We mould plastic components for toys and small appliances, and want a finished product of our own for the gift trade.
Please design a smart desktop toy robot, with head, body and two arms, for children from three years.

1. It repeats speech, records, plays tunes and answers a touch on its forehead. Its two eyes light evenly, with no bright points showing.
2. It dances by twisting its body and swinging both arms, about one full cycle a second.
3. A child can also pose each arm by hand, at least 100° forward and 100° backward from hanging, in steps of no more than 20°. The arm stays where it is put.
4. In any arm pose it stays within 210 mm wide, 150 mm deep and 215 mm high. With cells it weighs no more than 400 g.
5. It stays upright on a 10° slope, whichever way it faces.
6. Children will grip the body or an arm while it dances, and this must not break the drive. It must also withstand 67 N across a hand, a 90 N pull on the head with the foot held, and 50 N pushing the battery cover outward.
7. It runs on ordinary alkaline cells from any shop, with at least 1.5 hours of dancing and playing per set. The cells can be reached only with a tool, and the cover's screws stay with the cover. One switch cuts all power.
8. We expect to make 100,000 a year.
9. Our toolroom builds simple open-and-shut moulds; side slides are possible on a few small parts only. We have no plastics welding.
10. Assembly is by hand with screwdrivers, small presses and soldering irons. No step may depend on setting a mechanism by eye.

## Design

**What the dance and the child ask for**

The dance is light work. Each arm weighs about 12 g with its centre 35 mm from the shoulder, so lifting it takes 0.012 × 9.81 × 35 = 4 mN m. Some 225 g of body, head and arms turns on the base. On a greased ring of 23 mm radius with a friction of 0.3, that is 2.2 N × 0.3 × 23 mm = 15 mN m. With inertia and the drag of the leads I plan for 30.

The child is the heavy load. 67 N on the hand, 60 mm from the shoulder, is 4 N m, a thousand times what the arm weighs. So the structure is sized by abuse, and the drive needs places where it can give way.

**One motor for three movements**

Three small motors, one at the waist and one in each shoulder, would move everything independently. Nobody asks for that, and it means three gear trains, three sets of leads and two gearboxes squeezed in beside the shoulders. I use one brushed 130 motor and one output shaft, 15 mm off the waist axis. The lower end carries a crank with a throw of 3.2 mm, the upper end an eccentric with 1.6 mm.

The crank's pin runs in a radial slot in the base, so the torso twists itself by asin(3.2/15) = 12° each way. A pinion on a toothed ring would also do it, but the motor would have to reverse twice a cycle and draw its starting current each time. With the crank it turns one way only.

The eccentric moves a slider 1.6 mm each way. The slider's pin turns a rocker at 22.5 mm radius, and the rocker's forks move a ball on each shoulder lever by about 2.4 mm. At 11 mm from the shoulder axis that gives 12° each way, with the arms in opposite directions.

One turn a second from a motor at some 7,700 rpm needs about 128 to 1. A worm would do it in fewer parts but wastes more than half the power. Four spur stages of 12 to 40 teeth, module 0.5, give 123 to 1 and keep about 0.9⁴ = 66%. Three of the wheels are the same acetal moulding. At 0.24 A the motor gives 0.55 mN m, so the crank gets 0.55 × 123 × 0.66 = 45 mN m. The waist's 30 mN m acts through a leverage of at most 3.2/(15 − 3.2) = 0.27, which is 8 mN m at the crank. With the arms and some reserve for friction I count 15, a third of what is there.

**Where it gives way**

The output gear is loose on its shaft. A 10 N spring presses its face teeth into a clutch disc, and the gear climbs out when the torso is held. The 35° flanks at 4.8 mm mean radius carry 10 × 4.8 × tan 35° = 34 mN m before friction. With friction I estimate 70 to 125, still to be measured. Crank and eccentric sit on the shaft beyond the clutch, so a slip never disturbs their timing.

Each arm has its own release. A plain friction joint would drift as grease reaches it, so I use spring fingers that click in 24 notches, 15° apart. They let go at an estimated 30 to 50 mN m, well above the arm's 4. There is no stop in the joint; the arm turns until it lies against the head, about 120° either way.

**Shells without slides**

The outer shells are white ABS, mostly with 1.6 mm walls, because it moulds well, takes screws and is tough. Torso and head are each split into front and rear through the shoulder line. The openings for shoulders and neck then become half openings at the seam, and no shell needs a slide. The shoulder collars, which have a groove all round, are the small parts that get slides. Screws sit in deep wells at the back, and lips lap part of each seam.

Each arm hangs on an acetal hub 11 mm across. At 67 N the hub's section modulus of about 106 mm³ gives 4,020/106 = 38 MPa, and acetal yields at around 65. The torso's wall round the collar is the worse place. I thicken it to 3 mm.

Gears, linkage and shoulder pivots are acetal, running on each other, on ABS or on steel. The greased waist post runs ABS on ABS. The output shaft is headed steel, hardened. The black visor is polycarbonate, and the eyes are translucent blue polystyrene, each lit by two lamps in its own well.

**Cells, leads and sound**

The dance and sound draw about 0.4 A at 4.5 V. Three AAA cells give roughly 0.6 Ah at that rate, so 1.5 hours. AA cells would last longer, but three abreast no longer fit a foot 69 mm across. The cells lie in the base, where they keep the weight low and leave the back free for the speaker.

Two leads rise through the hollow waist post, 14.4 mm across. A slit eyelet holds them on the axis, so they twist and do not wander. A lug on the base stops the torso at about 16° if the crank is ever not there to do it. A resettable fuse sits on the plus contact, ahead of every lead, followed by the slide switch. The motor has its own fuse on the main board, which stands behind the chest. Hooks on the gear case and keyholes in its lid keep the leads off the linkage. Five thin leads go up the neck to the eye board, which also serves the microphone and the copper foil behind the forehead key.

**Putting it together without judging by eye**

One flat along the output shaft clocks crank, clutch disc and eccentric, so the 27° between the two throws is moulded in. The gear case is closed first. The base gets its contacts, switch and deck; then the torso floor goes over the post and the retainer is screwed down. Two 2 mm setting pins hold floor and eccentric while the gear case is screwed on. The pins come out before the slider covers the notch. Next come the front shell with its board, the arms, the rocker, the plugs and the head. Small barbs hold arms and head until the back is screwed on. For service the back comes off with four screws, and all plugs face the opening.

**Check against the brief**

- Speech, tunes, touch: to be tested. The hardware has its place, but the controller's program is not part of this design. It must stop the motor while recording. Evenness of the eyes: to be tested.
- Dance: met with fresh cells, 62 cycles a minute; missed as they run down. At 1.1 V a cell the motor lacks 1.2 V, which leaves (7,700 − 1.2 × 12,500/6)/123 = 42. A lower gear ratio, with the controller holding the motor's mean voltage steady, has to be worked out.
- Posing: met at rest, about 120° each way in 15° steps. Missed during the dance for the highest pose. With the crank's throw of 3.2 mm the eccentric would swing the arms 25°, and beyond about 95° an arm would come against the head and click back a few notches. With 1.6 mm the arms wave only 12°, and a 105° pose peaks at 117°, which leaves 3° for play and has to be tried. One at 120° still slips, and if the lever has stopped 12° back, that is the first notch past 100°. So arm and head must be reshaped to clear each other up to 120 + 12 = 132°, and a stop in the joint must end the posing at the 120° notch. Neither is in the model yet.
- Size: met by estimate. Width and height are about 187 mm with both arms hanging and 195 mm. With one arm forward and one back the depth is 125 mm at mid twist and greatest at the end of the twist. Arms 5 mm longer would make it about 156 mm there, against 150. So the hand ends 62 mm from the shoulder, and the thumb, which reaches almost as far, is set back with it: 156 − 2 × 5 × cos 12° = 146, with the rest for play.
- Mass: met by estimate, 295 g; even 15% more would be 340 g.
- Slope: met by estimate. The nearest edge between feet is 21 mm from the axis and the centre of mass 70 mm up, so it tips at about 17°, or 15° with both arms held back.
- Gripping while it dances: to be tested. At both ends of the twist the crank is on dead centre, so a hard twist by hand loads the pin and shaft and the clutch cannot help. What twist the 3.6 mm acetal pin and the shaft bear there is still to be calculated; if a child can exceed it, they must grow or the slot in the base must give way.
- 67 N on the hand: missed. The hub holds. In a torso wall of 2.4 mm I would expect local peaks of 40 to 50 MPa, about the yield of ABS; the 3 mm round the collar bring them to 50 × (2.4/3)² = 32 MPa, at the risk of sink marks. But the wall's lip in the collar's groove is only 1.6 mm and must grow too. That pushes the collar's flange and the lever's cup inward, where the rocker has to pass when it is put in, so the shoulder has to be laid out again. The arm's socket on the hub, 6.7 mm deep, sees 40 to 50 MPa as well and must go deeper, by how much is still to be worked out. Then comes the test, and a fall on an outstretched arm belongs in it.
- 90 N on the head: to be tested. Deck and floor thicken by 1 mm toward the post for it.
- 50 N on the battery door: to be tested, with its tongues and screw seats. The plate itself holds: over a 40 mm span the 1.8 mm plate sees 50 × 40/4 ÷ 27 mm³ = 19 MPa.
- 1.5 hours: to be tested, with no reserve in my figure. If the cells fall short, the 0.4 A must come down, first at the 0.4 W speaker.
- Access to the cells: met, with two captive screws and trapped nuts. The switch cuts everything.
- Volume and tooling: the tooling is met. The shells need no slides and nothing is welded. The volume isn't shown: I still owe the number of mould cavities and the minutes of hand assembly for 100,000 a year.
- Assembly: the timing is met, set by flats and pins. Glue is not among the listed tools, so feet and foil come self-adhesive. Three pegs in the crest hold the key and two hold each ear strip, melted over from behind with the soldering iron; their grip has to be tried. A press fit would not do for the key, since each touch pushes it back the way it went in.

The model that follows doesn't have the thicker lip and the deeper socket yet, nor the lower gear ratio, the arms' clearance to the head and their stop. All of these hold up its release, the lip and the socket above all, since a snapped arm can leave sharp edges.

design.py (build123d, millimetres) builds the pieces and their assembly, and ends with product, the parts list, where each made piece names the folder of its shop programs. Its other words: bodies: what moves as one, the first standing still; joins: how the copies of a body hold; joints: a tree, each at 0 in the pose drawn; holds_by: the pair that keeps a setting, or hand, or load; flexible: thin and springy; stops: copies that meet at the end of a range; loops: pins that close a linkage; couples: gears, screws, belts and cables; followers: pushed along until they touch; springs: their two ends; cables: drawn only; order: each copy with the way it comes from, and how far; show: about six seconds of the product at work; along: threaded on before the wire is fixed; limbs: a latch, tab or flap that bends as part of its piece; yearly: how many are made in a year; spec: the ratings, loads, sizes and flows of such a product; turn: leaves its place by turning; drives: what moves each axis; tools: tool points with their payload. Part 1 of 3:

FILE: design.py
"""Talking and dancing desktop toy robot: one motor twists the torso on its base and swings both arms."""

from functools import cache
from math import acos, asin, atan2, cos, degrees, hypot, pi, radians, sin, sqrt, tan

from build123d import *


# ---- mouldings and screws
WALL, THIN = 1.6, 1.6  # head and torso; arms and inner pieces
DRAFT, FINE_DRAFT = 1.0, 0.6  # walls; long posts and bores
PLAY, RUN = 0.15, 0.2  # between mouldings that are set into each other; on the diameter of those that run in each other
LINE_W, LINE_DEPTH = 0.6, 0.4  # moulded panel lines
SCREW_D, SCREW_L, SHORT_L = 2.3, 8, 6  # thread-forming screws
PILOT_D, PILOT_L, CLEAR_D, BOSS_D, WELL_D = 1.8, 7.4, 2.6, 5, 5.6
SCREW_SEAT = 2  # plastic under the head of a shell screw
LEAD = 0.7  # lead-in of slots, forks and sockets
CATCH, CATCH_H = (1.2, 1.6), 0.6  # barbs at the chest's seam keep collars and head in place while the back is off: across, along y; high

# ---- base
FOOT_D, FOOT_H, FOOT_R, FOOT_ANGLES = 6, 1.5, 30, (0, 90, 180, 236, 304)
BASE_Z, BASE_TOP, BASE_R0, BASE_R1, BASE_WALL = 0.7, 17.2, 34.5, 44.6, 1.8
CELL_D, CELL_L, CELL_PITCH, CELL_Z = 10.3, 44.3, 11.4, 7.9  # IEC R03 (AAA); the bay takes the largest, 10.5 x 44.5
BAY_L, BAY_W, BAY_TOP, BAY_ROOF = 50, 34.6, 13.3, 1.1
CONTACT_T, CONTACT_H, CONTACT_W, CONTACT_CORNER, TAG_W, TAG_H, TAG_HOLE_D, TAG_HOLE_Y = 0.4, 10.4, 10, 0.6, 3, 4.5, 1.1, 8.6
TAG_WINDOW, HOOD, HOOD_TOP = (4.4, 6), (8, 6.4), 19.1  # a tag stands clear of the bay's roof, under a hood in the deck
BARB = [(0, 2), (0.3, 0.3), (0.3, -0.3), (0, -2)]  # on both edges of a contact: out from the edge, up from the middle
LANCE_Y, LANCE_W, LANCE_L = 3.7, 2, 1.8  # two lanced tabs are clinched on a spring's base turn
CELL_SPRING_D, CELL_SPRING_CONE, CELL_SPRING_WIRE = 7, (5.2, 3.4), 0.5  # base turn; cone, whose tip lies on the 4.3 flat of an R03's minus end
CELL_SPRING_FREE, CELL_SPRING_L = 8, round(BAY_L - CELL_L - 2 * CONTACT_T, 1)
FUSE_D, FUSE_T, FUSE_PITCH, FUSE_WIRE, FUSE_X, FUSE_Z = 6.9, 3, 5.1, 0.5, 30, 10.5  # radial PTC, soldered to the plus tag
DOOR_T, DOOR_SCREWS, DOOR_SEAT, GRIP_AT = 1.8, [(-16, 23.2), (16, 23.2)], 2.9, (0, 14.3)
DOOR_RIB, DOOR_RIB_L, DOOR_RIB_Z, TONGUE_X, TONGUE_W, TONGUE_T = 1.1, 46, 5.1, 16, 9, 1.5
DOOR_TAB_D, DOOR_TAB_TOP, NUT_Z, NUT_AF, NUT_H, KEEPER_D, KEEPER_T = 8.4, 4.3, 6.3, 5, 2, 4.5, 0.5
SWITCH_Y, SWITCH_Z, SWITCH_L, SWITCH_W, SWITCH_H, SWITCH_TRAVEL = -25.5, 4.9, 12.7, 6.7, 6.4, 2.2
SWITCH_PIN_X, SWITCH_PIN_L, SWITCH_LEVER, SWITCH_LEVER_L, DISH = 4.7, 3.2, 3.9, 4, (20, 10)  # the dish takes a fingertip
DECK_Z = BASE_TOP - THIN
DECK_SCREWS = [(0, 33), (-19, -27), (19, -27)]

# ---- waist
POST_D, POST_TOP, RETAINER_SCREWS = 14.4, 28.2, [(-4.9, 0), (4.9, 0)]  # the supply's plug, 5.8 x 4.5, passes between the screws' bosses
RETAINER_D, EYELET_D, EYELET_H, EYELET_SLIT = 18, 3, 4.6, 1.3  # the eyelet holds the leads on the axis and off the screws
TIMING_D, TIMING_AT = 2.2, (35, 0)  # holes for 2 mm setting pins
CHEST_SCREW, CHEST_LUG = (24, 28, 27), (8, 2)  # x, z, ahead of the seam; the floor's lug
THRUST_R, STOP_R, STOP_ANGLE = 23, 30, 16
FLOOR_Z, FLOOR_TOP, FLOOR_R, LEDGE_R = 19.6, 21.4, 43.1, 41
RETAINER_T, SWELL_R, SWELL_H = 2.4, 21, 1  # deck and floor thicken toward the post, for a pull of 90 N

# ---- gear case and linkage
MODULE, PINION_Z, WHEEL_Z, SHIFT, BACKLASH = 0.5, 12, 40, 0.3, 0.12  # four stages, 123 to 1
CENTRES = MODULE * (PINION_Z + WHEEL_Z) / 2
OUTPUT = (15, 0)
HEADINGS = (120, 165, 200, 245)  # from each shaft to the next, starting at the output
WHEEL_T, GEAR_STEP, PINION_L, OUTPUT_T = 2.5, 4, 4.3, 3
CASE_X, CASE_Y, CASE_CORNER, CASE_WALL = (-35, 28), (-15.5, 28), 10, 1.2
CASE_Z, CASE_TOP, BEARING_Z = 37, 58, 33.2
CASE_FLOOR, LID_TOP = CASE_Z + THIN, CASE_TOP + THIN
CASE_SCREWS = [(21, 20.5), (-27, 20), (-3, -9)]
CASE_FEET, CASE_SOCKET_H = [(-20, -20.5), (5, -20.5), (0, 33)], 3.5  # the first and last have sockets that find the floor's posts
WIRE_D, HOOK_H, HOOK_X, HOOK_Y, KEYHOLES_X, KEYHOLE_Y = 1, 5, -23, 6, (-2.5, -7.5, -12.5), -17.6  # hooks on the case and keyholes in the lid hold the leads
MOTOR_D, MOTOR_FLATS, MOTOR_L, MOTOR_Z = 20.1, 15.1, 25, 51  # 130 can
PIN_D, PIN_L, PIN_Z = 2, 20, 38.2
SHAFT_D, SHAFT_Z, SHAFT_L, SHAFT_POINT, JOURNAL_D = 3, 23.5, 37, 0.3, 6
SHAFT_FLAT, SHAFT_COLLAR_D, SHAFT_COLLAR_Z = 1, 4.4, (32.1, 33.1)  # one flat clocks crank, clutch disc and eccentric; the first two stop on the collar
OUTPUT_Z, CLUTCH_TEETH, CLUTCH_H, CLUTCH_R, CLUTCH_FLANK = 41.2, 6, 0.8, (3.6, 6), 35
CLUTCH_SPRING_D, CLUTCH_SPRING_WIRE, CLUTCH_SPRING_L = 4.6, 0.6, 9.6
THROW, ARM_THROW, CRANK_PIN_D, CRANK_D, PHASE = 3.2, 1.6, 3.6, 10.6, 27  # throws of crank and eccentric; the eccentric leads the crank by PHASE
SLIDER_Z, SLIDER_T, SLIDER_PIN_X, SLIDER_PIN_D, GUIDE_Y = 61.9, 2, 22.5, 3.2, 11.5
ROCKER_Z, ROCKER_T, FORK_H, SPIGOT_D, PAD_D = 64.2, 2.5, 4.4, 4.8, 7.4

# ---- torso
EGG_R, EGG_OFFSET, EGG_Z = 63, 8.5, 51.5  # the side is one arc, its centre beyond the axis
TORSO_Z, TORSO_TOP = 18, 101.6
SADDLE = (16, 21, 2.2)  # the head's seat: half widths of floor and rim, depth
NECK_W, NECK_DEEP, NECK_FLANGE, HEAD_CATCH_X = 16, 8, 24, 24  # keyed neck
TORSO_SCREWS = [(-39.5, 32, 16), (39.5, 32, 16), (-17, 90, 21.5), (17, 90, 21.5)]  # x, z, post ahead of the seam
APRON_H, BIB_H, CLIP_H, BEVEL, SIDE_BEVEL = 1.0, 0.5, 1.5, 0.8, 0.1
APRON_NECK = [(0, 86.7), (9.4, 88), (15, 91), (17.5, 95)]
APRON_SIDE = [(17.5, 95), (20.5, 87), (23.2, 80), (25.6, 71), (28.3, 63), (33, 55), (37.8, 46), (40, 36), (39.4, 27.5)]
APRON_ARCH = [(21, 27.5), (18.8, 29), (17.6, 32.4), (15.6, 37.6), (10.3, 42.8), (0, 45.2)]
BIB = [(-13.5, 98.2), (-9.5, 94.2), (0, 92.2), (9.5, 94.2), (13.5, 98.2)]
CHEST_LINES = [[(24.2, 80.5), (28, 81.7), (32.4, 84.4), (35, 87.2), (36, 89.6)], [(26.8, 70.3), (32, 72.2), (35, 75.6), (35.2, 79.6), (34.4, 83.4)], [(32.1, 77.6), (32.7, 80), (32.4, 82.7)]]
THIGH_LINE = [(31.4, 55), (31.4, 45), (26.6, 38.6), (24.4, 41.5), (21.8, 37), (21.8, 29.6)]
RIVET_AT, RIVET_D, CLIP_AT, CLIP_SIZE = (27, 45), 2.2, (20.6, 88), (5.4, 1.9)
BELLY_Z, BELLY_R, BELLY_DEPTH = 35, 6.6, 0.7
BOARD_L, BOARD_W, BOARD_T, BOARD_Y, BOARD_Z = 48, 35, 1.2, -36, 61.5
BOARD_SCREWS, BOARD_PEGS = [(-20.5, 12), (20.5, -14)], [(21, 14), (-21, -14)]
SOCKETS = {"supply": (0.4, 13.5, 2), "motor": (7.8, 13.5, 2), "speaker": (15.2, 13.5, 2), "head": (-10.2, 13.5, 5)}  # x, y, ways; JST PH, all above the gear lid
SPEAKER_D, SPEAKER_Y, SPEAKER_Z, CLAMP_X, CLAMP_Y = 28, 47.5, 58, 20, 42
SPEAKER_RIM, CUSHION_T, CUSHION_W = 1.1, 1.5, 3  # the clamp squeezes the foam cushion by a third
GRILLE_D, GRILLE_PITCH = 2.3, 3.5

# ---- shoulders and arms: x along the arm, y toward the thumb, z along the shoulder's axis from the collar's face
SHOULDER_X, SHOULDER_Z, SHOULDER_TILT = 42.5, 83.5, 30
COLLAR_D, COLLAR_T, COLLAR_RIM, COLLAR_L = 30, 1.4, 0.7, 5.2
COLLAR_NECK, COLLAR_FLATS, COLLAR_FLANGE, COLLAR_CATCH_X = 22, 21, 28, 13.3  # a wide neck keeps the flanges short, for a load on the hand
SHOULDER_PAD = 1.4  # the torso's wall is so much thicker round the flange
SLEEVE_D, HUB_D, HUB_FLATS, HUB_END, HUB_WELL_D = 14.4, 11, 8.6, 7, 6.1
HUB_SCREW_D, HUB_SCREW_L, HUB_SCREW_SEAT, ARM_RIB_Y, ARM_RIB_TOP = 3, 10, 2.5, 2.6, 12.5
LEVER_R, LEVER_BALL_D, LEVER_BALL_Z = 11, 3, -17
CUP_D, CUP_Z, NOTCHES, NOTCH_R = 22.4, (-10.6, -7), 24, (8.8, 9.25)  # V notches all round, with flanks of 21 degrees: crests, bottoms
FINGER_X, FINGER_Y, NUB_ANGLE, NUB_AT, NUB_D = (-2.1, 4.6), (6, 7.2), 105, 8.44, 1.6  # drawn free, 0.07 into a notch; the detent slips at 30 to 50 mN m
POSE_LEFT, POSE_RIGHT = 45, 90  # degrees forward of the levers, in whole notches
RAISED = (-122.2, 120.2)  # from hanging, backward and forward, until an arm lies against the head
ARM_ROWS = [(-1, 10.6, -1.8, 8.5, 18.4), (9, 10.7, 1.3, 12, 22.4), (19, 11.3, 4.7, 14.8, 25), (29, 13, 6.7, 16, 26.4), (38, 14.8, 7.4, 16, 27.6), (48, 15.3, 6.8, 16, 28.6)]  # x, half width, low, widest, high
ARM_ROOT, ARM_TIP, ARM_FACE = (-12.8, 2.8), (62.3, 16), 0.3
THUMB = [(45, 10, 4.6), (55.4, 14, 3.9)]  # x, y, radius at its root and its tip
ARM_SCREWS = [(20, 0, 14.8), (55, 1.6, 16)]  # x, y, and z of the joint
WRIST_X, MITTEN_LINE = 38.6, [(68, 5.6), (61, 6.6), (53, 7), (46.5, 5), (43, -1), (46.5, -9), (54, -12.8), (63, -14)]
BUTTON_X, BUTTON_D, BUTTON_SEAT, BUTTON_TOP, BUTTON_FLANGE = 32.8, 13, 23.2, 29.6, 1.2

# ---- head
HEAD_ARC, HEAD_OFFSET, HEAD_Z = 45.4, 4.7, 139  # a flattened ball: the side is one arc, its centre off the axis
HEAD_R = HEAD_ARC + HEAD_OFFSET
HEAD_SCREWS = [(-12, 107.5, 19), (12, 107.5, 19), (-27, 165, 15.5), (27, 165, 15.5)]
GOGGLE = [(0, 150.9), (8, 152.1), (14, 154.2), (19.5, 155), (27, 153), (34, 147.6), (38.2, 140), (39.4, 132), (37.2, 121.5), (31, 113.6), (24, 110.4), (18, 109.9), (9.5, 111.7), (0, 113)]
BEAD = [(-1.2, -1), (-0.4, 0.4), (1, 1), (2.2, 0.75), (3.3, 0.1), (4.3, -0.8)]  # the visor's rim: out from the opening, above the head
VISOR_R, VISOR_Y, VISOR_Z, VISOR_TILT = 65, -40.2, 132, 12
EYE_X, EYE_W, EYE_H, EYE_CORNER, EYE_FLANGE = 20.6, 15, 22.4, 6.4, 1.2  # the windows through which the lamps shine
MIC_Y, MIC_HOLE, BOOT_D, BOOT_Z = 9, 3, 8.4, (-6.4, -1)
VISOR_POSTS, BAFFLE_Z, STANDOFF = [(-6, -3.5), (6, -3.5)], -15, 2  # the eye board stands off the baffle, for its solder joints
EYE_BOARD_L, EYE_BOARD_W, WIRE_PITCH = 55, 18, 3.6
WIRE_HOLES = {name: [(x - k * WIRE_PITCH, y) for k in range(count)] for name, x, y, count in (("harness", 7.2, 1.8, 5), ("microphone", 1.8, 6, 2), ("touch", 9, 6, 1))}
CREST_LEAN, CREST_BASE, CREST_NOSE_Z, SKIRT = 58, 38, 154.8, 3
CREST_ROWS = [(15, 3.8, 45.8, 2.7), (18.5, 6.3, 49.1, 2.7), (22, 8.8, 51.7, 2.7), (26, 11.3, 52.9, 2.7), (31, 13.6, 53.4, 2.7), (38, 15.8, 53.5, 2.6), (48, 17.8, 53.8, 2.3), (61, 19.4, 54.6, 2),
              (75, 20.4, 55.8, 1.8), (88, 20.6, 56.2, 1.7), (99, 19.4, 55, 1.7), (109, 16.9, 52.1, 1.7), (118, 13.4, 48.4, 1.8), (126, 9.4, 45, 1.9), (132, 5.9, 42.4, 2)]  # angle up from the face, half width, radius, fullness
CHEEK_LINE, CHEEK_H = [(24, -16), (17, -12.6), (13.4, -9.2), (11.2, -4), (10.8, 5), (11.2, 18), (11.6, 32), (11.6, 50)], 0.7  # seen along the crest's lean, like the key
CREST_FOOT, CREST_WALL, CREST_LUG, CREST_LUG_Z = 21, 1.6, (21.8, 20), 175.5
KEY_CORNERS, KEY_BULGE, KEY_ROUND, KEY_SLOPE = [(-11, -14.1), (0, -31.2), (11, -14.1)], 1.1, 3, 34
KEY_BACK, KEY_POCKET = 50.8, 3.2
KEY_PEGS = [(-8.3, -24.5, 39.8), (8.3, -24.5, 39.8), (0, -11.9, 44.7)]  # x, y, and z of the tip, which is melted over the key's flange
EAR_Z, EAR_TILT = 140.2, 3.5
EAR_BASE, EAR_LUG, EAR_LUG_Y = 38, 42, 16
EAR_ROWS = [(-27, 1.8, 40.4), (-25, 3.4, 43.8), (-22.5, 5.4, 47.6), (-18, 8.8, 51.3), (-12.5, 12, 53.6), (-6, 14.1, 55), (1, 14.8, 55.7), (8, 13.9, 55.2), (13, 11.6, 53.2), (16.5, 8.2, 49.2), (19, 4.8, 43.6), (20, 3, 40.6)]  # y, half height, x
EAR_SECTION = [(1, 0), (0.985, 0.3), (0.94, 0.54), (0.81, 0.69), (0.56, 0.83), (0.27, 0.955), (0, 1)]  # a blunt cone on a steep rim
STRIP_Y, STRIP_W, STRIP_PEGS = (-10, 13), 5, [(-4, 0), (6, 0)]


def rad(angle):
    return cos(radians(angle)), sin(radians(angle))


# ---- places worked out from the sizes
SHAFTS = [OUTPUT]  # output, three compound gears, motor
for heading in HEADINGS:
    SHAFTS.append((SHAFTS[-1][0] + CENTRES * rad(heading)[0], SHAFTS[-1][1] + CENTRES * rad(heading)[1]))
WHEEL_LEVELS = [OUTPUT_Z + 0.1 + GEAR_STEP * k for k in (1, 2, 3)]
MOTOR_AT = Pos(*SHAFTS[4]) * Rot(0, 0, HEADINGS[3] + 90)  # a flat of the can faces the first wheel
LEFT_AT = Pos(SHOULDER_X, 0, SHOULDER_Z) * Rot(0, 90 - SHOULDER_TILT, 0)
RIGHT_AT = Rot(0, 0, 180) * LEFT_AT
BOARD_AT = Pos(0, BOARD_Y, BOARD_Z) * Rot(90, 180, 0)
SPEAKER_AT = Pos(0, SPEAKER_Y, SPEAKER_Z) * Rot(-90, 0, 180)
VISOR_AT = Pos(0, VISOR_Y, VISOR_Z) * Rot(90 + VISOR_TILT, 0, 0)
CREST_AT = Pos(0, 0, HEAD_Z) * Rot(90 - CREST_LEAN, 0, 0)
KEY_AT = Rot(CREST_LEAN - KEY_SLOPE, 0, 0) * Pos(0, 0, KEY_BACK)  # in the crest
EARS_AT = [Pos(0, 0, EAR_Z) * Rot(-EAR_TILT, 0, 0) * Rot(0, turn, 0) * Rot(0, 0, 90) for turn in (90, -90)]
FRONT, REAR = -1, 1


# ---- features that many pieces have
def seam(side):
    """The plane between the shells: x across, y up, z into the front or the rear."""
    return Plane((0, 0, 0), (-side, 0, 0), (0, side, 0))


def turned(points):
    """A solid of revolution about z through (radius, z) points."""
    return Solid.revolve(Face(Wire.make_polygon([(0, r, z) for r, z in points])), 360, Axis.Z)


def post(at, root, tip, d, draft=FINE_DRAFT):
    """A round post or core pin along z, d across at its tip and wider toward its root."""
    d_root = d + 2 * abs(tip - root) * tan(radians(draft))
    return Pos(*at[:2]) * turned([(0, root), (d_root / 2, root), (d / 2, tip), (0, tip)])


def pin(at, z0, z1, d):
    return Solid.make_cylinder(d / 2, abs(z1 - z0), Plane((at[0], at[1], min(z0, z1))))


def pilot(at, mouth, floor, d=PILOT_D):
    """The hole for a thread-forming screw, drafted from its mouth."""
    return post(at, mouth, floor, d + 0.08 - 2 * abs(floor - mouth) * tan(radians(FINE_DRAFT)))


def block(at, root, tip, length, width, corner=0.0, draft=DRAFT):
    """A drafted rib or pocket along z, of these sizes at its tip."""
    grow = abs(tip - root) * tan(radians(draft))
    with BuildPart() as body:
        for z, more in ((root, grow), (tip, 0)):
            with BuildSketch(Plane((at[0], at[1], z))):
                if corner:
                    RectangleRounded(length + 2 * more, width + 2 * more, corner + more)
                else:
                    Rectangle(length + 2 * more, width + 2 * more)
        loft(ruled=True)
    return body.part.solid()


def prism(face, z0, z1):
    return Solid.extrude(Pos(0, 0, z0) * face, (0, 0, z1 - z0))


def beyond(plane):
    """All that lies on the side to which the plane looks."""
    return plane * Solid.make_box(500, 500, 250, Plane((-250, -250, 0)))


def mirrored(points):
    return [(-x, y) for x, y in points]


def spaced(run, step):
    """Evenly spaced points on a smooth run."""
    curve = Edge.make_spline([Vector(*p) for p in run])
    count = max(round(curve.length / step), 2)
    return [curve @ (k / count) for k in range(count + 1)]


def aside(before, point, after, amount):
    """A point of a path moved to its left, mitred at a corner."""
    come, go = (point - before).normalized(), (after - point).normalized()
    return point + Vector(0, 0, 1).cross(come + go) * (amount / (1 + come.dot(go)))


def stroke(points):
    """The outline of a panel line."""
    path = spaced(points, 2)
    path = [path[0] * 2 - path[1], *path, path[-1] * 2 - path[-2]]
    left, right = (Edge.make_spline([aside(*three, way * LINE_W / 2) for three in zip(path, path[1:], path[2:])]) for way in (1, -1))
    return Face(Wire([left, Edge.make_line(left @ 1, right @ 1), right, Edge.make_line(right @ 0, left @ 0)]))


def quadrant(power):
    """Points of a quarter section from its foot to its top: power 2 is an ellipse, more is fuller, less has a ridge."""
    return [(c / (c**power + s**power) ** (1 / power), s / (c**power + s**power) ** (1 / power)) for c, s in map(rad, range(0, 91, 15))]


def arch(plane, half, base, top, quarter):
    """A section that stands at the height base over the plane's x axis."""
    points = [Vector(half * u, base + (top - base) * v) for u, v in quarter + mirrored(quarter)[-2::-1]]
    return plane * Wire([Edge.make_spline(points, parameters=list(range(len(points)))), Edge.make_line(points[-1], points[0])])


def grown(rows, grow, step=1.0):
    """Rows (station, half width, top) moved out by grow, square to the surface; step is the length of one station."""
    out = []
    for k, (at, half, top, *more) in enumerate(rows):
        a, b = rows[max(k - 1, 0)], rows[min(k + 1, len(rows) - 1)]
        run = (b[0] - a[0]) * step
        out.append((at, half + grow * hypot(1, (b[1] - a[1]) / run), top + grow * hypot(1, (b[2] - a[2]) / run), *more))
    return out


def teeth(count, shift):
    """The outline of an involute gear of 20 degrees, a tooth on +x."""
    involute, pressure = lambda a: tan(a) - a, radians(20)
    pitch = MODULE * count / 2
    base, root, tip = pitch * cos(pressure), pitch + MODULE * (shift - 1.25), pitch + MODULE * (shift + 1)
    thick = MODULE * (pi / 2 + 2 * shift * tan(pressure)) - BACKLASH / 2
    half = lambda r: degrees(thick / 2 / pitch + involute(pressure) - involute(acos(min(base / r, 1))))
    spot = lambda r, tooth, way: Vector(*rad(360 * tooth / count + way * half(r))) * r
    edges = []
    for k in range(count):
        for way in (-1, 1):
            edges.append(Edge.make_line(spot(root, k, way), spot(base, k, way)))
            edges.append(Edge.make_three_point_arc(*(spot(r, k, way) for r in (base, 0.55 * base + 0.45 * tip, tip))))
        edges += [Edge.make_line(spot(tip, k, -1), spot(tip, k, 1)), Edge.make_line(spot(root, k, 1), spot(root, k + 1, -1))]
    return Face(Wire(edges))


def shell_posts(screws, inside):
    """The front shell's screw posts, trimmed to the wall that they stand on, and their pilot holes."""
    posts = [(seam(FRONT) * post(at, 50, at[2], BOSS_D)) & inside for at in screws]
    return posts, [seam(FRONT) * pilot(at, at[2], at[2] + 13.5) for at in screws]


def shell_wells(screws, inside):
    """The rear shell's tubes, which reach over the seam onto the posts, and the wells and holes in them."""
    tubes = [(seam(REAR) * post(at, 50, -at[2] - 1, WELL_D + 2.1)) & inside for at in screws]
    holes = [post(at, 55, SCREW_SEAT - at[2], WELL_D) for at in screws]
    holes += [pin(at, -at[2], 0, CLEAR_D) for at in screws] + [post(at, -at[2] - 1.1, -at[2], BOSS_D + 0.15, 8) for at in screws]
    return tubes, [seam(REAR) * hole for hole in holes]


def lap(body, z0, z1, side):
    """The front shell's lip between two heights, or the rear shell's rebate for it."""
    if side == FRONT:
        return (body(0.02 - WALL / 2) - body(0.02 - WALL)) & Solid.make_box(140, 1.7, z1 - z0, Plane((-70, -0.5, z0)))
    return body(0.08 - WALL / 2) & Solid.make_box(140, 2.4, z1 - z0 + 0.6, Plane((-70, -1, z0 - 0.3)))


def saddle(lift, side, lean):
    """All above the head's seat on the torso, lifted; lean 1 rises away from the seam, -1 falls."""
    floor, rim, depth = SADDLE
    half = [(floor, TORSO_TOP - depth + lift), (rim, TORSO_TOP + lift), (70, TORSO_TOP + lift), (70, 220)]
    slope = lean * tan(radians(FINE_DRAFT))
    outline = Face(Wire.make_polygon([(x, -2 * side, z - 2 * slope) for x, z in half + mirrored(half)[::-1]]))
    return Solid.extrude(outline, (0, 70 * side, 70 * slope))


# ---- base
def base_radius(z):
    return BASE_R0 + (BASE_R1 - BASE_R0) * (z - BASE_Z) / (BASE_TOP - BASE_Z)


BASE_SIDE = 1.9  # the sloping wall, measured level
BASE_FLOOR, DOOR_TOP, MOUTH_W = BASE_Z + BASE_WALL, BASE_Z + DOOR_T, BAY_W + 0.4
FEET = [(FOOT_R * rad(a)[0], FOOT_R * rad(a)[1]) for a in FOOT_ANGLES]
BAY_ENDS = [Rot(0, 0, 0), Rot(0, 0, 180)]
CONTACT_Z = BAY_TOP - 0.2 - CONTACT_H / 2


def door_tabs(grow, top):
    """The lugs that take the door's screws, and their necks under the bay's wall."""
    wide, edge = DOOR_TAB_D + 2 * grow, BAY_W / 2 - 1
    return [part for x, y in DOOR_SCREWS for part in (post((x, y), BASE_Z, top, wide, 3), block((x, (y + edge) / 2), BASE_Z, top - 0.3, wide - 1, y - edge))]


def dish(root, tip, grow):
    return block((0, SWITCH_Y), root, tip, DISH[0] + 2 * grow, DISH[1] + 2 * grow, DISH[1] / 2 - 0.5 + grow, 3)


def tag_windows():
    return [end * block((-BAY_L / 2, CELL_PITCH), BAY_TOP + 2, BAY_TOP - 0.3, *TAG_WINDOW) for end in BAY_ENDS]


def tongue_windows():
    """The door's tongues hook through these, onto the floor."""
    return [block((x, -BAY_W / 2 - 1), BAY_TOP + 2, BASE_FLOOR, TONGUE_W + 0.6, 3.4) for x in (-TONGUE_X, TONGUE_X)]


def make_base_bowl():
    with BuildPart() as bowl:
        add(turned([(0, BASE_Z), (BASE_R0, BASE_Z), (BASE_R1, BASE_TOP), (0, BASE_TOP)]))
        fillet(bowl.edges().group_by(Axis.Z)[0], 2)
        inside = [(base_radius(z) - BASE_SIDE, z) for z in (BASE_FLOOR, BASE_TOP + 1)]
        add(turned([(0, BASE_FLOOR), *inside, (0, BASE_TOP + 1)]), mode=Mode.SUBTRACT)
        add(block((0, 0), BASE_FLOOR - 0.1, BAY_TOP + BAY_ROOF, BAY_L + 3, BAY_W + 3, 2))  # cell bay
        for x, y in DOOR_SCREWS:
            add([post((x, y), BASE_FLOOR - 0.1, NUT_Z + NUT_H + 0.6, DOOR_TAB_D + 0.8), post((x, y), BASE_FLOOR - 0.1, NUT_Z, DOOR_TAB_D + 3.2)])
            add(block((x, (y + BAY_W / 2) / 2 + 0.3), BASE_FLOOR - 0.1, NUT_Z - 0.7, DOOR_TAB_D + 2.2, y - BAY_W / 2))
        add([dish(BASE_FLOOR - 0.1, SWITCH_Z, 1.4), block((0, SWITCH_Y), BASE_FLOOR - 0.1, SWITCH_Z + 3, SWITCH_L + 2.8, SWITCH_W + 2.8, 1)])
        add([post(at, BASE_FLOOR - 0.5, DECK_Z, BOSS_D) & turned([(0, 0), (BASE_R0 - 1.4, 0), (BASE_R1 - 1, BASE_TOP), (0, BASE_TOP)]) for at in DECK_SCREWS])
        add(block((0, 0), BASE_Z, BAY_TOP, BAY_L, BAY_W), mode=Mode.SUBTRACT)
        for end in BAY_ENDS:
            add(end * block((0, CELL_PITCH / 2), BAY_TOP, CELL_Z + 1.6, 34, 1.3))  # between the cells
            for y, wide in ((-BAY_W / 2 + 0.4, 2.2), (CELL_PITCH / 2, 2.8), (BAY_W / 2 - 0.4, 2.2)):  # lips that hold the contacts, lower than a cell's shortest pip of 0.8
                add(end * block((0.3 - BAY_L / 2, y), BAY_TOP, DOOR_TOP, 1.4, wide, draft=FINE_DRAFT))
            for y, wide in ((-CELL_PITCH / 2, CELL_PITCH + CONTACT_W), (CELL_PITCH, CONTACT_W)):
                add(end * block((0.25 - BAY_L / 2, y), BASE_Z, BAY_TOP - 0.15, 0.5, wide, draft=FINE_DRAFT), mode=Mode.SUBTRACT)  # the contacts' barbs bite in these slots
        add(tag_windows() + tongue_windows(), mode=Mode.SUBTRACT)
        add(door_tabs(0.3, DOOR_TAB_TOP), mode=Mode.SUBTRACT)
        with BuildSketch(Plane.XY.offset(NUT_Z)):  # traps for the M2.5 nuts
            with Locations(*DOOR_SCREWS):
                RegularPolygon(NUT_AF / 2 + 0.08, 6, major_radius=False)
        extrude(amount=NUT_H + 1, mode=Mode.SUBTRACT)
        add([hole for at in DOOR_SCREWS for hole in (pin(at, BASE_Z, NUT_Z, 3.1), post(at, BASE_Z, DOOR_TAB_TOP + KEEPER_T + 0.05, KEEPER_D + 0.6))], mode=Mode.SUBTRACT)
        add([block((0, SWITCH_Y), SWITCH_Z + 4, SWITCH_Z, SWITCH_L + RUN, SWITCH_W + RUN), dish(BASE_Z, SWITCH_Z - 1.3, 0)], mode=Mode.SUBTRACT)
        add(block((0, SWITCH_Y), BASE_Z, SWITCH_Z + 1, SWITCH_LEVER + SWITCH_TRAVEL + 1, SWITCH_LEVER + 0.8), mode=Mode.SUBTRACT)
        add([post(at, BASE_Z, FOOT_H, FOOT_D + 0.3, 5) for at in FEET], mode=Mode.SUBTRACT)
        add([pilot(at, DECK_Z, BASE_FLOOR + 1.2) for at in DECK_SCREWS], mode=Mode.SUBTRACT)
    return bowl.part


def make_battery_door():
    edge, hook = 0.2 - MOUTH_W / 2, BASE_FLOOR + PLAY
    with BuildPart() as door:
        add(block((0, 0), BASE_Z, DOOR_TOP, BAY_L, MOUTH_W - 0.4, 0.6))
        add(door_tabs(0, DOOR_TAB_TOP))
        for y, top in ((edge + 0.8, hook + 1), (-CELL_PITCH / 2, DOOR_RIB_Z), (CELL_PITCH / 2, DOOR_RIB_Z), (-edge - 0.7, DOOR_RIB_Z)):  # ribs beside and between the cells
            add(block((0, y), DOOR_TOP - 0.2, top, DOOR_RIB_L, DOOR_RIB))
        for x in (-TONGUE_X, TONGUE_X):
            with BuildSketch(Plane.YZ.offset(x)):
                Polygon((edge + TONGUE_T + 0.3, DOOR_TOP - 0.2), (edge + TONGUE_T, hook + TONGUE_T), (edge - 1.8, hook + TONGUE_T), (edge - 1.8, hook), (edge + 0.05, hook), (edge + 0.05, DOOR_TOP - 0.2), align=None)
            extrude(amount=TONGUE_W / 2, both=True)
        add([hole for at in DOOR_SCREWS for hole in (post(at, BASE_Z, DOOR_SEAT, WELL_D, 2), pin(at, BASE_Z, DOOR_TAB_TOP, 2.7))], mode=Mode.SUBTRACT)
        add(block(GRIP_AT, BASE_Z, BASE_Z + 0.5, 10, 2, 0.9, 10), mode=Mode.SUBTRACT)  # nail grip
    return door.part


def barbs(width):
    """The two barbs of a contact of this width."""
    return [Face(Wire.make_polygon([(way * (width / 2 + out), y) for out, y in BARB][::-way])) for way in (-1, 1)]


def lances(x):
    """The openings of the two tabs that hold the spring at x, and the tabs, which step up over its base turn."""
    root, step, t = LANCE_Y + LANCE_L / 2, CELL_SPRING_WIRE + CONTACT_T, CONTACT_T
    lean, tip = t * tan(radians(22.5)), root - LANCE_L + step * (sqrt(2) - 1)
    section = [(root + lean / 2, t), (root + lean / 2, 0), (root - lean / 2, 0), (root - lean / 2 - step, step), (tip, step), (tip, step + t), (root + lean / 2 - step, step + t)]
    tab = Solid.extrude(Face(Wire.make_polygon([(-LANCE_W / 2, y, z) for y, z in section])), (LANCE_W, 0, 0))
    opening = Solid.make_box(LANCE_W, LANCE_L, t, Plane((-LANCE_W / 2, root - LANCE_L, 0)))
    return [[Pos(x, 0) * Rot(0, 0, turn) * shape for turn in (0, 180)] for shape in (opening, tab)]


def make_bridge_contact():
    openings, tabs = lances(-CELL_PITCH / 2)
    with BuildPart() as contact:
        with BuildSketch():
            RectangleRounded(CELL_PITCH + CONTACT_W, CONTACT_H, CONTACT_CORNER)
            add(barbs(CELL_PITCH + CONTACT_W))
        extrude(amount=CONTACT_T)
        add(openings, mode=Mode.SUBTRACT)
        add(tabs)
    return contact.part


def make_plus_contact():
    with BuildPart() as contact:
        with BuildSketch():
            RectangleRounded(CONTACT_W, CONTACT_H, CONTACT_CORNER)
            add(barbs(CONTACT_W))
            with Locations((0, CONTACT_H / 2)):
                RectangleRounded(TAG_W, 2 * TAG_H, CONTACT_CORNER)
            with Locations((0, TAG_HOLE_Y)):
                Circle(TAG_HOLE_D / 2, mode=Mode.SUBTRACT)
        extrude(amount=CONTACT_T)
    return contact.part


def make_end_contact():
    openings, tabs = lances(0)
    with BuildPart() as contact:
        add(make_plus_contact())
        add(openings, mode=Mode.SUBTRACT)
        add(tabs)
    return contact.part


def coil(outside, wire, length):
    with BuildPart() as spring:
        with BuildSketch():
            Circle(outside / 2)
            Circle(outside / 2 - wire, mode=Mode.SUBTRACT)
        extrude(amount=length)
    return spring.part


def swell(z):
    return [(SWELL_R, z), (POST_D / 2 - 1, z + SWELL_H), (0, z + SWELL_H)]


def hoods(root, tip, grow):
    return [end * block((1.4 - BAY_L / 2 - HOOD[0] / 2, CELL_PITCH), root, tip, HOOD[0] + 2 * grow, HOOD[1] + 2 * grow, 1 + grow) for end in BAY_ENDS]


def make_base_deck():
    with BuildPart() as deck:
        low, wide = (base_radius(z) - BASE_SIDE - 0.1 for z in (DECK_Z, DECK_Z + THIN / 2))
        add(turned([(0, DECK_Z), (low, DECK_Z), (wide, DECK_Z + THIN / 2), (wide, BASE_TOP), *swell(BASE_TOP)]))
        add(post((0, 0), BASE_TOP, POST_TOP, POST_D - 0.2))
        chamfer(deck.edges().group_by(Axis.Z)[-1], 0.4)
        add(turned([(THRUST_R - 0.8, BASE_TOP), (THRUST_R + 0.8, BASE_TOP), (THRUST_R + 0.6, FLOOR_Z), (THRUST_R - 0.6, FLOOR_Z)]))
        add(post((0, -STOP_R), BASE_TOP, FLOOR_TOP, 3.6))  # stops the twist beyond the crank's stroke, to save the leads
        add(hoods(BASE_TOP, HOOD_TOP, 1.2))
        slot, rim = (2 * THROW + CRANK_PIN_D + 0.6, CRANK_PIN_D + 0.15), FLOOR_Z - 0.5
        with BuildSketch(Plane((*OUTPUT, BASE_TOP))):
            SlotOverall(slot[0] + 3, CRANK_PIN_D + 3.6)
        extrude(amount=rim - BASE_TOP, taper=DRAFT)
        add([block(OUTPUT, FLOOR_Z, DECK_Z, *slot, 1.8, FINE_DRAFT), block(OUTPUT, rim, rim - LEAD - 0.1, *slot, 1.8, 45)], mode=Mode.SUBTRACT)
        wires = post((0, 0), DECK_Z, POST_TOP, POST_D - 0.2 - 2 * THIN)
        add(wires.cut(*[post(at, POST_TOP, DECK_Z, 4.2) for at in RETAINER_SCREWS]), mode=Mode.SUBTRACT)
        add([pilot(at, POST_TOP, BASE_TOP) for at in RETAINER_SCREWS] + hoods(DECK_Z, HOOD_TOP - 1, 0), mode=Mode.SUBTRACT)
        add([post(at, DECK_Z, NUT_Z + NUT_H + 0.3, 4.9) for at in DOOR_SCREWS])  # these keep the nuts in their traps
        add([post(at, NUT_Z, DECK_Z - 0.5, 2.9) for at in DOOR_SCREWS], mode=Mode.SUBTRACT)
        add([block((-SWITCH_PIN_X / 2, SWITCH_Y + y * 2.2), DECK_Z, SWITCH_Z + SWITCH_H + PLAY, 2.4, 1.6) for y in (-1, 1)])  # these keep the switch down
        add([pin(at, DECK_Z, BASE_TOP, CLEAR_D) for at in DECK_SCREWS] + [pin(TIMING_AT, DECK_Z, BASE_TOP, TIMING_D)], mode=Mode.SUBTRACT)
    return deck.part


def make_retainer():
    r = EYELET_D / 2
    with BuildPart() as retainer:
        add(turned([(r + 0.7, 0), (RETAINER_D / 2, 0), (RETAINER_D / 2, RETAINER_T), (r + 1.1, RETAINER_T), (r + 1.05, EYELET_H), (r + 0.45, EYELET_H),
                    (r + 0.15, EYELET_H - 0.35), (r, RETAINER_T), (r + 0.15, 0.8)]))
        with BuildSketch():
            Rectangle(EYELET_SLIT, RETAINER_D, align=(Align.CENTER, Align.MIN))  # it is slipped over the leads from the side
            with Locations(*RETAINER_SCREWS):
                Circle(CLEAR_D / 2)
        extrude(amount=EYELET_H, mode=Mode.SUBTRACT)
    return retainer.part


FLOOR_KEY = 3  # a rib in the front shell's groove clocks the floor


def make_torso_floor():
    with BuildPart() as floor:
        rim = [(LEDGE_R - 1.5, FLOOR_Z), (LEDGE_R, FLOOR_Z - 0.35), (FLOOR_R, FLOOR_Z - 0.1), (FLOOR_R, FLOOR_TOP + 0.15), (LEDGE_R, FLOOR_TOP + 0.4), (LEDGE_R - 1.5, FLOOR_TOP)]
        add(turned([(0, FLOOR_Z), *rim, *swell(FLOOR_TOP)]))
        add(post((0, 0), FLOOR_TOP, POST_TOP - 0.3, POST_D + 2 * THIN))
        add([post(at, FLOOR_TOP, CASE_Z, BOSS_D) for at in CASE_FEET])
        add([block(at, FLOOR_TOP, CASE_Z - 4, *size) for at in CASE_FEET for size in ((9, 1.1), (1.1, 9))])
        (x, z, ahead), (wide, thick) = CHEST_SCREW, CHEST_LUG
        add([block((x, thick / 2 - ahead), FLOOR_TOP, z + 3, wide, thick - 0.06, draft=FINE_DRAFT), *[block((x + side * 3.3, 2.5 - ahead), FLOOR_TOP, z + 1, 1.1, 4) for side in (-1, 1)]])
        add(block((x, thick / 2 - ahead), z + 4, z - CLEAR_D / 2, CLEAR_D - 0.1, thick + 1, draft=FINE_DRAFT), mode=Mode.SUBTRACT)  # notch for the chest's screw
        add([post((0, 0), FLOOR_Z, POST_TOP, POST_D + 0.05), post((0, 0), FLOOR_Z, FLOOR_Z + 0.6, POST_D + 0.1, 40)], mode=Mode.SUBTRACT)
        add([hole for at in CASE_FEET for hole in (pilot(at, CASE_Z, CASE_Z - PILOT_L), post(at, FLOOR_Z, CASE_Z - PILOT_L - 1.2, 2.4))], mode=Mode.SUBTRACT)
        with BuildSketch(Plane.XY.offset(FLOOR_Z - 1)):
            with Locations(OUTPUT):
                Circle(CRANK_D / 2 + 0.6)
            with Locations(TIMING_AT):
                Circle(TIMING_D / 2)
            SlotArc(Edge.make_circle(STOP_R, start_angle=270 - STOP_ANGLE, end_angle=270 + STOP_ANGLE), 4.2)
            with Locations((0, -FLOOR_R)):
                Rectangle(FLOOR_KEY + 0.15, 5)
        extrude(amount=FLOOR_TOP + SWELL_H + 1 - FLOOR_Z, mode=Mode.SUBTRACT)
    return floor.part


# ---- gear case
def case_block(root, tip, inset):
    """The gear case's outline, inset at its tip."""
    middle = (sum(CASE_X) / 2, sum(CASE_Y) / 2)
    return block(middle, root, tip, CASE_X[1] - CASE_X[0] - 2 * inset, CASE_Y[1] - CASE_Y[0] - 2 * inset, CASE_CORNER - inset)


def motor_room(root, tip, grow):
    return MOTOR_AT * (post((0, 0), root, tip, MOTOR_D + 2 * grow) & block((0, 0), root, tip, 30, MOTOR_FLATS + 2 * grow, draft=FINE_DRAFT))


def make_gear_case():
    back = MOTOR_Z - MOTOR_L
    with BuildPart() as case:
        add(case_block(CASE_Z, CASE_TOP, 0))
        add(case_block(CASE_TOP, CASE_FLOOR, 0.34 + CASE_WALL), mode=Mode.SUBTRACT)
        for x, y in CASE_FEET:
            wall = CASE_Y[y > 0] + (-0.8 if y > 0 else 0.8)
            add([post((x, y), CASE_Z, CASE_FLOOR, 8), block((x, (y + wall) / 2), CASE_Z, CASE_FLOOR, 7, abs(y - wall))])
        for at in CASE_FEET[::2]:
            mouth = CASE_Z - CASE_SOCKET_H
            add(post(at, CASE_Z, mouth, 7.9))
            add([post(at, mouth, CASE_Z, BOSS_D + PLAY), post(at, mouth, mouth + LEAD, BOSS_D + PLAY, 40)], mode=Mode.SUBTRACT)
        for wall in (Pos(HOOK_X, CASE_Y[1]), Pos(CASE_X[0], HOOK_Y) * Rot(0, 0, 90)):  # hooks that pinch the speaker's leads
            add([wall * block((0, 1), CASE_Z, CASE_FLOOR, 4, 2.9), wall * block((0, WIRE_D + 0.95), CASE_FLOOR, CASE_FLOOR + HOOK_H, 3.8, 1)])
        add([motor_room(CASE_Z, back - CASE_WALL, CASE_WALL), post(OUTPUT, CASE_Z, BEARING_Z, JOURNAL_D + 3, 2)])
        add([MOTOR_AT * block((0, y * (MOTOR_FLATS / 2 + 0.8)), CASE_FLOOR, MOTOR_Z - 3, 7, 1.2, draft=FINE_DRAFT) for y in (-1, 1)])
        add([post(at, CASE_FLOOR, z - PINION_L - 0.1, 4.2) for at, z in zip(SHAFTS[1:], WHEEL_LEVELS)])
        add([post(at, CASE_FLOOR, CASE_TOP, BOSS_D) for at in CASE_SCREWS])
        add(motor_room(CASE_FLOOR + 0.1, back, 0.02), mode=Mode.SUBTRACT)
        add(MOTOR_AT * block((0, 0), back + 1, back - 2, 17, 7.5, 2), mode=Mode.SUBTRACT)  # terminals and rear bearing
        add(pin(OUTPUT, BEARING_Z, CASE_FLOOR, JOURNAL_D + RUN), mode=Mode.SUBTRACT)
        add([post(at, CASE_TOP, PIN_Z, PIN_D + 0.03) for at in SHAFTS[1:4]], mode=Mode.SUBTRACT)
        add([hole for at in CASE_SCREWS for hole in (pilot(at, CASE_TOP, CASE_TOP - PILOT_L), post(at, CASE_Z, CASE_TOP - PILOT_L - 1.2, 2.5))], mode=Mode.SUBTRACT)
        add([pin(at, CASE_Z, CASE_FLOOR, CLEAR_D) for at in CASE_FEET], mode=Mode.SUBTRACT)
    return case.part


GUIDES = [(OUTPUT[0], -GUIDE_Y), (OUTPUT[0], GUIDE_Y)]
SETTING_AT = Vector(*OUTPUT) + Vector(*rad(PHASE - 90)) * (CRANK_D / 2)  # under the eccentric's notch
GUIDE_TOP, PIVOT_TOP = SLIDER_Z + SLIDER_T + 0.2, ROCKER_Z + ROCKER_T + 0.2


def make_gear_lid():
    with BuildPart() as lid:
        add(case_block(CASE_TOP, LID_TOP, 0))
        add(case_block(CASE_TOP, CASE_TOP - 1.2, CASE_WALL + 0.08) - case_block(CASE_TOP - 2, CASE_TOP, CASE_WALL + 1.1))  # spigot
        add([post(at, CASE_TOP, z + WHEEL_T + 0.3, 4.2) for at, z in zip(SHAFTS[1:], WHEEL_LEVELS)])
        add([MOTOR_AT * post((x, 0), CASE_TOP, MOTOR_Z + 0.05, 3) for x in (-6.5, 6.5)])  # these hold the motor down
        add(MOTOR_AT * block((0, -MOTOR_FLATS / 2 - 0.85), CASE_TOP, MOTOR_Z - 2.6, 7, 1.6, draft=FINE_DRAFT))  # and this keeps its pinion in mesh
        for at, pad, top in [(at, SLIDER_Z, GUIDE_TOP) for at in GUIDES] + [((0, 0), ROCKER_Z, PIVOT_TOP)]:
            add([post(at, LID_TOP, pad, PAD_D), Pos(*at) * turned([(0, pad), (SPIGOT_D / 2, pad), (SPIGOT_D / 2, top - 0.4), (SPIGOT_D / 2 - 0.4, top), (0, top)])])
            add([pilot(at, top, CASE_TOP), post(at, CASE_TOP, top - 5, 3.6)], mode=Mode.SUBTRACT)
        add([post(at, CASE_FLOOR, PIN_Z + PIN_L + 0.25, PIN_D + 0.03) for at in SHAFTS[1:4]], mode=Mode.SUBTRACT)
        add([pin(at, CASE_TOP, LID_TOP, d) for at, d in [(OUTPUT, JOURNAL_D + RUN), (SHAFTS[4], 3), (tuple(SETTING_AT), TIMING_D), *[(at, CLEAR_D) for at in CASE_SCREWS]]], mode=Mode.SUBTRACT)
        with BuildSketch(Plane.XY.offset(CASE_TOP)):  # a keyhole for each pair of leads
            with Locations((KEYHOLES_X[1], KEYHOLE_Y + 0.2)):
                RectangleRounded(KEYHOLES_X[0] - KEYHOLES_X[2] + 6, 6, 1)
            with Locations(*[(x, KEYHOLE_Y) for x in KEYHOLES_X]):
                SlotOverall(2.6, 1.6, mode=Mode.SUBTRACT)
                Rectangle(WIRE_D, 4, align=(Align.CENTER, Align.MAX), mode=Mode.SUBTRACT)
        extrude(amount=THIN)
    return lid.part


def make_motor_pinion():
    with BuildPart() as pinion:
        extrude(teeth(PINION_Z, SHIFT), PINION_L, dir=(0, 0, 1))
        Hole(0.98)  # pressed on the motor's 2 mm shaft; the lid stops it from creeping out of mesh
    return pinion.part


def make_compound_gear():
    with BuildPart() as gear:
        extrude(teeth(WHEEL_Z, -SHIFT), WHEEL_T, dir=(0, 0, 1))
        extrude(teeth(PINION_Z, SHIFT), PINION_L, dir=(0, 0, -1))
        add(pin((0, 0), -PINION_L, WHEEL_T, PIN_D + 0.15), mode=Mode.SUBTRACT)
    return gear.part


def clutch_tooth(way):
    """A face tooth on z = 0, pointing up or down."""
    slope, run = tan(radians(90 / CLUTCH_TEETH)), CLUTCH_H / tan(radians(CLUTCH_FLANK))
    with BuildPart() as tooth:
        for z, more in ((0, 0.05 + run / 2), (way * CLUTCH_H, 0.05 - run / 2)):
            with BuildSketch(Plane.XY.offset(z)):
                Polygon(*[(r, y * (r * slope + more)) for r, y in zip((*CLUTCH_R, *CLUTCH_R[::-1]), (-1, -1, 1, 1))], align=None)
        loft(ruled=True)
    return tooth.part


def make_output_gear():
    with BuildPart() as gear:
        extrude(teeth(WHEEL_Z, -SHIFT), OUTPUT_T, dir=(0, 0, 1))
        tooth = clutch_tooth(-1)
        with PolarLocations(0, CLUTCH_TEETH):
            add(tooth)
        add(pin((0, 0), 0, OUTPUT_T, SHAFT_D + RUN), mode=Mode.SUBTRACT)  # it passes over the knurl; the face teeth centre it
    return gear.part


CLUTCH_Z = OUTPUT_Z - CLUTCH_H - 0.1
KNURL_BORE, CRANK_Z, ECCENTRIC_Z = SHAFT_D - 0.06, FLOOR_Z + 0.3, LID_TOP + 0.3


def shaft_bore(z0, z1):
    """A bore that is pressed on the output shaft, its flat on +x."""
    return pin((0, 0), z0, z1, KNURL_BORE) - beyond(Plane.YZ.offset(SHAFT_FLAT))


def make_clutch_disc():
    under, end = CASE_FLOOR + 0.05 - CLUTCH_Z, SHAFT_COLLAR_Z[1] - CLUTCH_Z
    with BuildPart() as disc:
        add(turned([(0, 0), (CLUTCH_R[1] + 1, 0), (CLUTCH_R[1] + 1, under), (JOURNAL_D / 2, under), (JOURNAL_D / 2, end + 0.3), (JOURNAL_D / 2 - 0.3, end), (0, end)]))
        add(shaft_bore(end, 0), mode=Mode.SUBTRACT)
        tooth = clutch_tooth(1)
        with PolarLocations(0, CLUTCH_TEETH, 180 / CLUTCH_TEETH):
            add(tooth)
    return disc.part


def make_clutch_spring():
    return coil(CLUTCH_SPRING_D, CLUTCH_SPRING_WIRE, CLUTCH_SPRING_L)


def make_output_shaft():
    with BuildPart() as shaft:
        Cylinder(SHAFT_D / 2, SHAFT_L, align=(Align.CENTER, Align.CENTER, Align.MIN))  # its two knurls are rolled but not drawn
        chamfer(shaft.edges().filter_by(GeomType.CIRCLE), SHAFT_POINT)
        add(pin((0, 0), *[z - SHAFT_Z for z in SHAFT_COLLAR_Z], SHAFT_COLLAR_D))
        split(bisect_by=Plane.YZ.offset(SHAFT_FLAT), keep=Keep.BOTTOM)
    return shaft.part


def make_crank():
    under, seat = CRANK_Z, SHAFT_COLLAR_Z[0]
    with BuildPart() as crank:
        add(post((THROW, 0), under, DECK_Z - 0.2, CRANK_PIN_D - 0.08))
        chamfer(crank.edges().group_by(Axis.Z)[0], LEAD)
        add([post((0, 0), under, under + 2, CRANK_D), post((0, 0), under + 2, BEARING_Z - 0.2, JOURNAL_D + 1)])
        add([shaft_bore(SHAFT_Z - 1, seat), pin((0, 0), seat, BEARING_Z, SHAFT_COLLAR_D + 0.3)], mode=Mode.SUBTRACT)
    return crank.part

def make_eccentric():
    seat = OUTPUT_Z + OUTPUT_T + CLUTCH_SPRING_L
    with BuildPart() as eccentric:
        add(pin((0, 0), seat, ECCENTRIC_Z, JOURNAL_D))
        chamfer(eccentric.edges().group_by(Axis.Z)[0], 0.3)
        add([pin((0, 0), ECCENTRIC_Z, SLIDER_Z - 0.2, CRANK_D), pin((ARM_THROW, 0), SLIDER_Z - 0.2, SLIDER_Z + SLIDER_T, CRANK_PIN_D)])
        chamfer(eccentric.edges().group_by(Axis.Z)[-1], 0.3)
        add([Rot(0, 0, -PHASE) * shaft_bore(seat, SHAFT_Z + SHAFT_L), pin((0, -CRANK_D / 2), ECCENTRIC_Z, SLIDER_Z, TIMING_D)], mode=Mode.SUBTRACT)  # it stops on the shaft's end; notch for a setting pin
    return eccentric.part


def make_slider():
    reach, guide = SLIDER_PIN_X - OUTPUT[0], SPIGOT_D + 0.2
    with BuildPart() as slider:
        with BuildSketch():
            SlotOverall(2 * (GUIDE_Y + ARM_THROW) + guide + 4.4, guide + 4, rotation=90)
            with Locations((reach / 2 - 2.4, 0)):
                RectangleRounded(reach + 10.4, 8.4, 3)
            SlotOverall(2 * ARM_THROW + CRANK_PIN_D + 0.6, CRANK_PIN_D + 0.2, mode=Mode.SUBTRACT)
            with Locations((0, -GUIDE_Y), (0, GUIDE_Y)):
                SlotOverall(2 * ARM_THROW + guide + 0.2, guide, rotation=90, mode=Mode.SUBTRACT)
        extrude(amount=SLIDER_T)
        add(pin((reach, 0), SLIDER_T, ROCKER_Z + ROCKER_T - SLIDER_Z, SLIDER_PIN_D))
        chamfer(slider.edges().group_by(Axis.Z)[-1], 0.3)
    return slider.part


def ball_at(swing):
    """Where the left lever's ball is when the lever is swung back so many degrees."""
    return (LEFT_AT * Rot(0, 0, swing) * Pos(LEVER_R, 0, LEVER_BALL_Z)).position


def make_rocker():
    ball, gap = ball_at(0).X, (LEVER_BALL_D + RUN) / 2
    prong = [(ball - 2.1, gap), (ball + 0.3, gap), (ball + 1.9, gap + 0.45)]
    with BuildPart() as rocker:
        with BuildSketch():
            Circle(SPIGOT_D / 2 + 2.4)
            Rectangle(2 * ball - 4.2, 7.4)
            Circle(SPIGOT_D / 2 + 0.1, mode=Mode.SUBTRACT)
            with Locations((-SLIDER_PIN_X, 0), (SLIDER_PIN_X, 0)):  # a slot at each end: it goes in either way round
                SlotOverall(SLIDER_PIN_D + 1.2, SLIDER_PIN_D + 0.2, mode=Mode.SUBTRACT)
        extrude(amount=ROCKER_T)
        with BuildSketch():  # the forks
            Polygon((ball - 4, 0), (ball - 2.1, 0), *prong, (ball + 1.9, 3.7), (ball - 4, 3.7), align=None)
            mirror(about=Plane.XZ)
            mirror(about=Plane.YZ)
        extrude(amount=FORK_H, dir=(0, 0, 1), taper=FINE_DRAFT)
        add(post((0, 0), 0, LEAD, SPIGOT_D + 0.15, 35), mode=Mode.SUBTRACT)  # lead-ins: it is lowered on pivot, pin and balls at once
        for x in (-1, 1):
            add(block((x * SLIDER_PIN_X, 0), 0, LEAD, SLIDER_PIN_D + 1.15, SLIDER_PIN_D + 0.15, 1.6, 45), mode=Mode.SUBTRACT)
            add(block((x * (ball + 1.5), 0), 0, LEAD, 7.2, 2 * gap, draft=50), mode=Mode.SUBTRACT)
    return rocker.part


# ---- torso
def arc_body(centre, radius, start, sweep):
    """A solid of revolution about z whose side is one arc."""
    with BuildPart() as body:
        with BuildSketch(Plane.YZ):
            with BuildLine():
                side = CenterArc(centre, radius, start, sweep)
                Polyline(side @ 1, (0, (side @ 1).Y), (0, (side @ 0).Y), side @ 0)
            make_face()
        revolve(axis=Axis.Z)
    return body.part.solid()


def egg(grow=0.0):
    """The torso's skin, moved out by grow."""
    return arc_body((-EGG_OFFSET, EGG_Z), EGG_R + grow, -40, 100)


SHOULDER_FLAT = -COLLAR_T - 0.1


def shoulder_flat(inset, side):
    """All outside the left shoulder's flat, inset; it leans in from the seam."""
    return beyond(Plane(LEFT_AT * Pos(0, 0, SHOULDER_FLAT - inset) * Rot(-side * FINE_DRAFT, 0, 0)))


def torso_body(inset, side):
    """One side of the torso with its top and its shoulder flats, inset."""
    flat = shoulder_flat(inset, side)
    return egg(-inset).cut(saddle(-inset, side, -1), flat, flat.mirror(Plane.YZ), beyond(seam(-side).offset(1 if inset else 0)))


def neck(side, wide, deep, z0, z1, root=0):
    return seam(side) * block((0, (z0 + z1) / 2), root, deep, wide, z1 - z0, draft=FINE_DRAFT)


NECK_TOP = TORSO_TOP - SADDLE[2]
NECK_END = NECK_TOP - WALL - 2


def collar_neck(z0, z1, grow):
    """The collar's neck, with two flats that clock it in the seam."""
    return pin((0, 0), z0, z1, COLLAR_NECK + 2 * grow) & Solid.make_box(COLLAR_FLATS + 2 * grow, 30, 30, Plane((-COLLAR_FLATS / 2 - grow, -15, -15)))


def catch(x, level, grow=0.0):
    """A barb that ends at the seam and stands on z = level, its flank at 45 degrees so that a pull frees it; grown, the pocket that it drops into."""
    wide, long, high = CATCH[0] + 2 * grow, CATCH[1] + 0.1 + grow, CATCH_H + grow
    section = [(0, -0.3), (0, high), (high - long, high), (-long, 0), (-long, -0.3)]
    return Solid.extrude(Face(Wire.make_polygon([(x - wide / 2, y, level + z) for y, z in section])), (wide, 0, 0))


def torso_half(side):
    with BuildPart() as half:
        add(torso_body(0, side))
        lip = turned([(LEDGE_R, 10), (60, 10), (60, FLOOR_Z), (FLOOR_R + 0.4, FLOOR_Z - 0.1), (LEDGE_R, FLOOR_Z - 0.4)])
        rib = turned([(LEDGE_R + 0.4, FLOOR_TOP + 0.4), (FLOOR_R + 1.6, FLOOR_TOP + 0.02), (50, FLOOR_TOP), (50, FLOOR_TOP + 2.6), (LEDGE_R + 0.4, FLOOR_TOP + 1.4)])
        pad = shoulder_flat(WALL + SHOULDER_PAD, side) - LEFT_AT * pin((0, 0), -COLLAR_L, 0, COLLAR_FLANGE + 0.5)
        add(torso_body(WALL, side).cut(lip, rib, pad, pad.mirror(Plane.YZ)), mode=Mode.SUBTRACT)  # the floor's groove lies between lip and rib
        add(turned([(0, 0), (50, 0), (50, TORSO_Z + 0.55), (38, TORSO_Z - 0.4), (0, TORSO_Z - 0.4)]), mode=Mode.SUBTRACT)
        add([at * collar_neck(-COLLAR_L, 0, 0.05) for at in (LEFT_AT, RIGHT_AT)], mode=Mode.SUBTRACT)
        add(neck(side, NECK_W + 0.1, NECK_DEEP + 0.1, NECK_TOP - 4, NECK_TOP + 1), mode=Mode.SUBTRACT)
    return half.part


def on_chest(point, level):
    """The point of the torso's front that lies at (x, z), so high above the skin."""
    x, z = point.X, point.Y
    return Vector(x, -sqrt((sqrt((EGG_R + level) ** 2 - (z - EGG_Z) ** 2) - EGG_OFFSET) ** 2 - x * x), z)


def panel(runs, low, high):
    """All inside an outline on the chest, its edge bevelled between two heights; the runs (points, step, bevel) go anticlockwise and meet in corners."""
    runs = [[(p, bevel) for p in spaced(run, step)[:-1]] for run, step, bevel in runs]
    points = [entry for run in runs for entry in run]
    threes = list(zip(points[-1:] + points, points, points[1:] + points[:1]))
    rings = [[on_chest(aside(a, p, b, max(before, bevel) * (level - low) / (high - low)), level) for (a, before), (p, bevel), (b, _) in threes] for level in (low - 0.3, high + 0.3)]
    wires = []
    for ring in [[Vector(p.X, -12, p.Z) for p in rings[0]], *rings, [Vector(p.X, -60, p.Z) for p in rings[1]]]:
        ring, edges = ring + ring[:1], []
        for run in runs:
            edges.append(Edge.make_spline(ring[:len(run) + 1], parameters=list(range(len(run) + 1))))
            ring = ring[len(run):]
        wires.append(Wire(edges))
    return Solid.make_loft(wires, ruled=True)


def groove(points, level, ruled=False):
    """A panel line of V section along points of the chest."""
    path = [points[0] * 2 - points[1], *points, points[-1] * 2 - points[-2]]
    section = [(LINE_W, level + LINE_DEPTH), (0, level - LINE_DEPTH), (-LINE_W, level + LINE_DEPTH)]
    return Solid.make_loft([Wire.make_polygon([on_chest(aside(*three, side), high) for side, high in section]) for three in zip(path, path[1:], path[2:])], ruled)
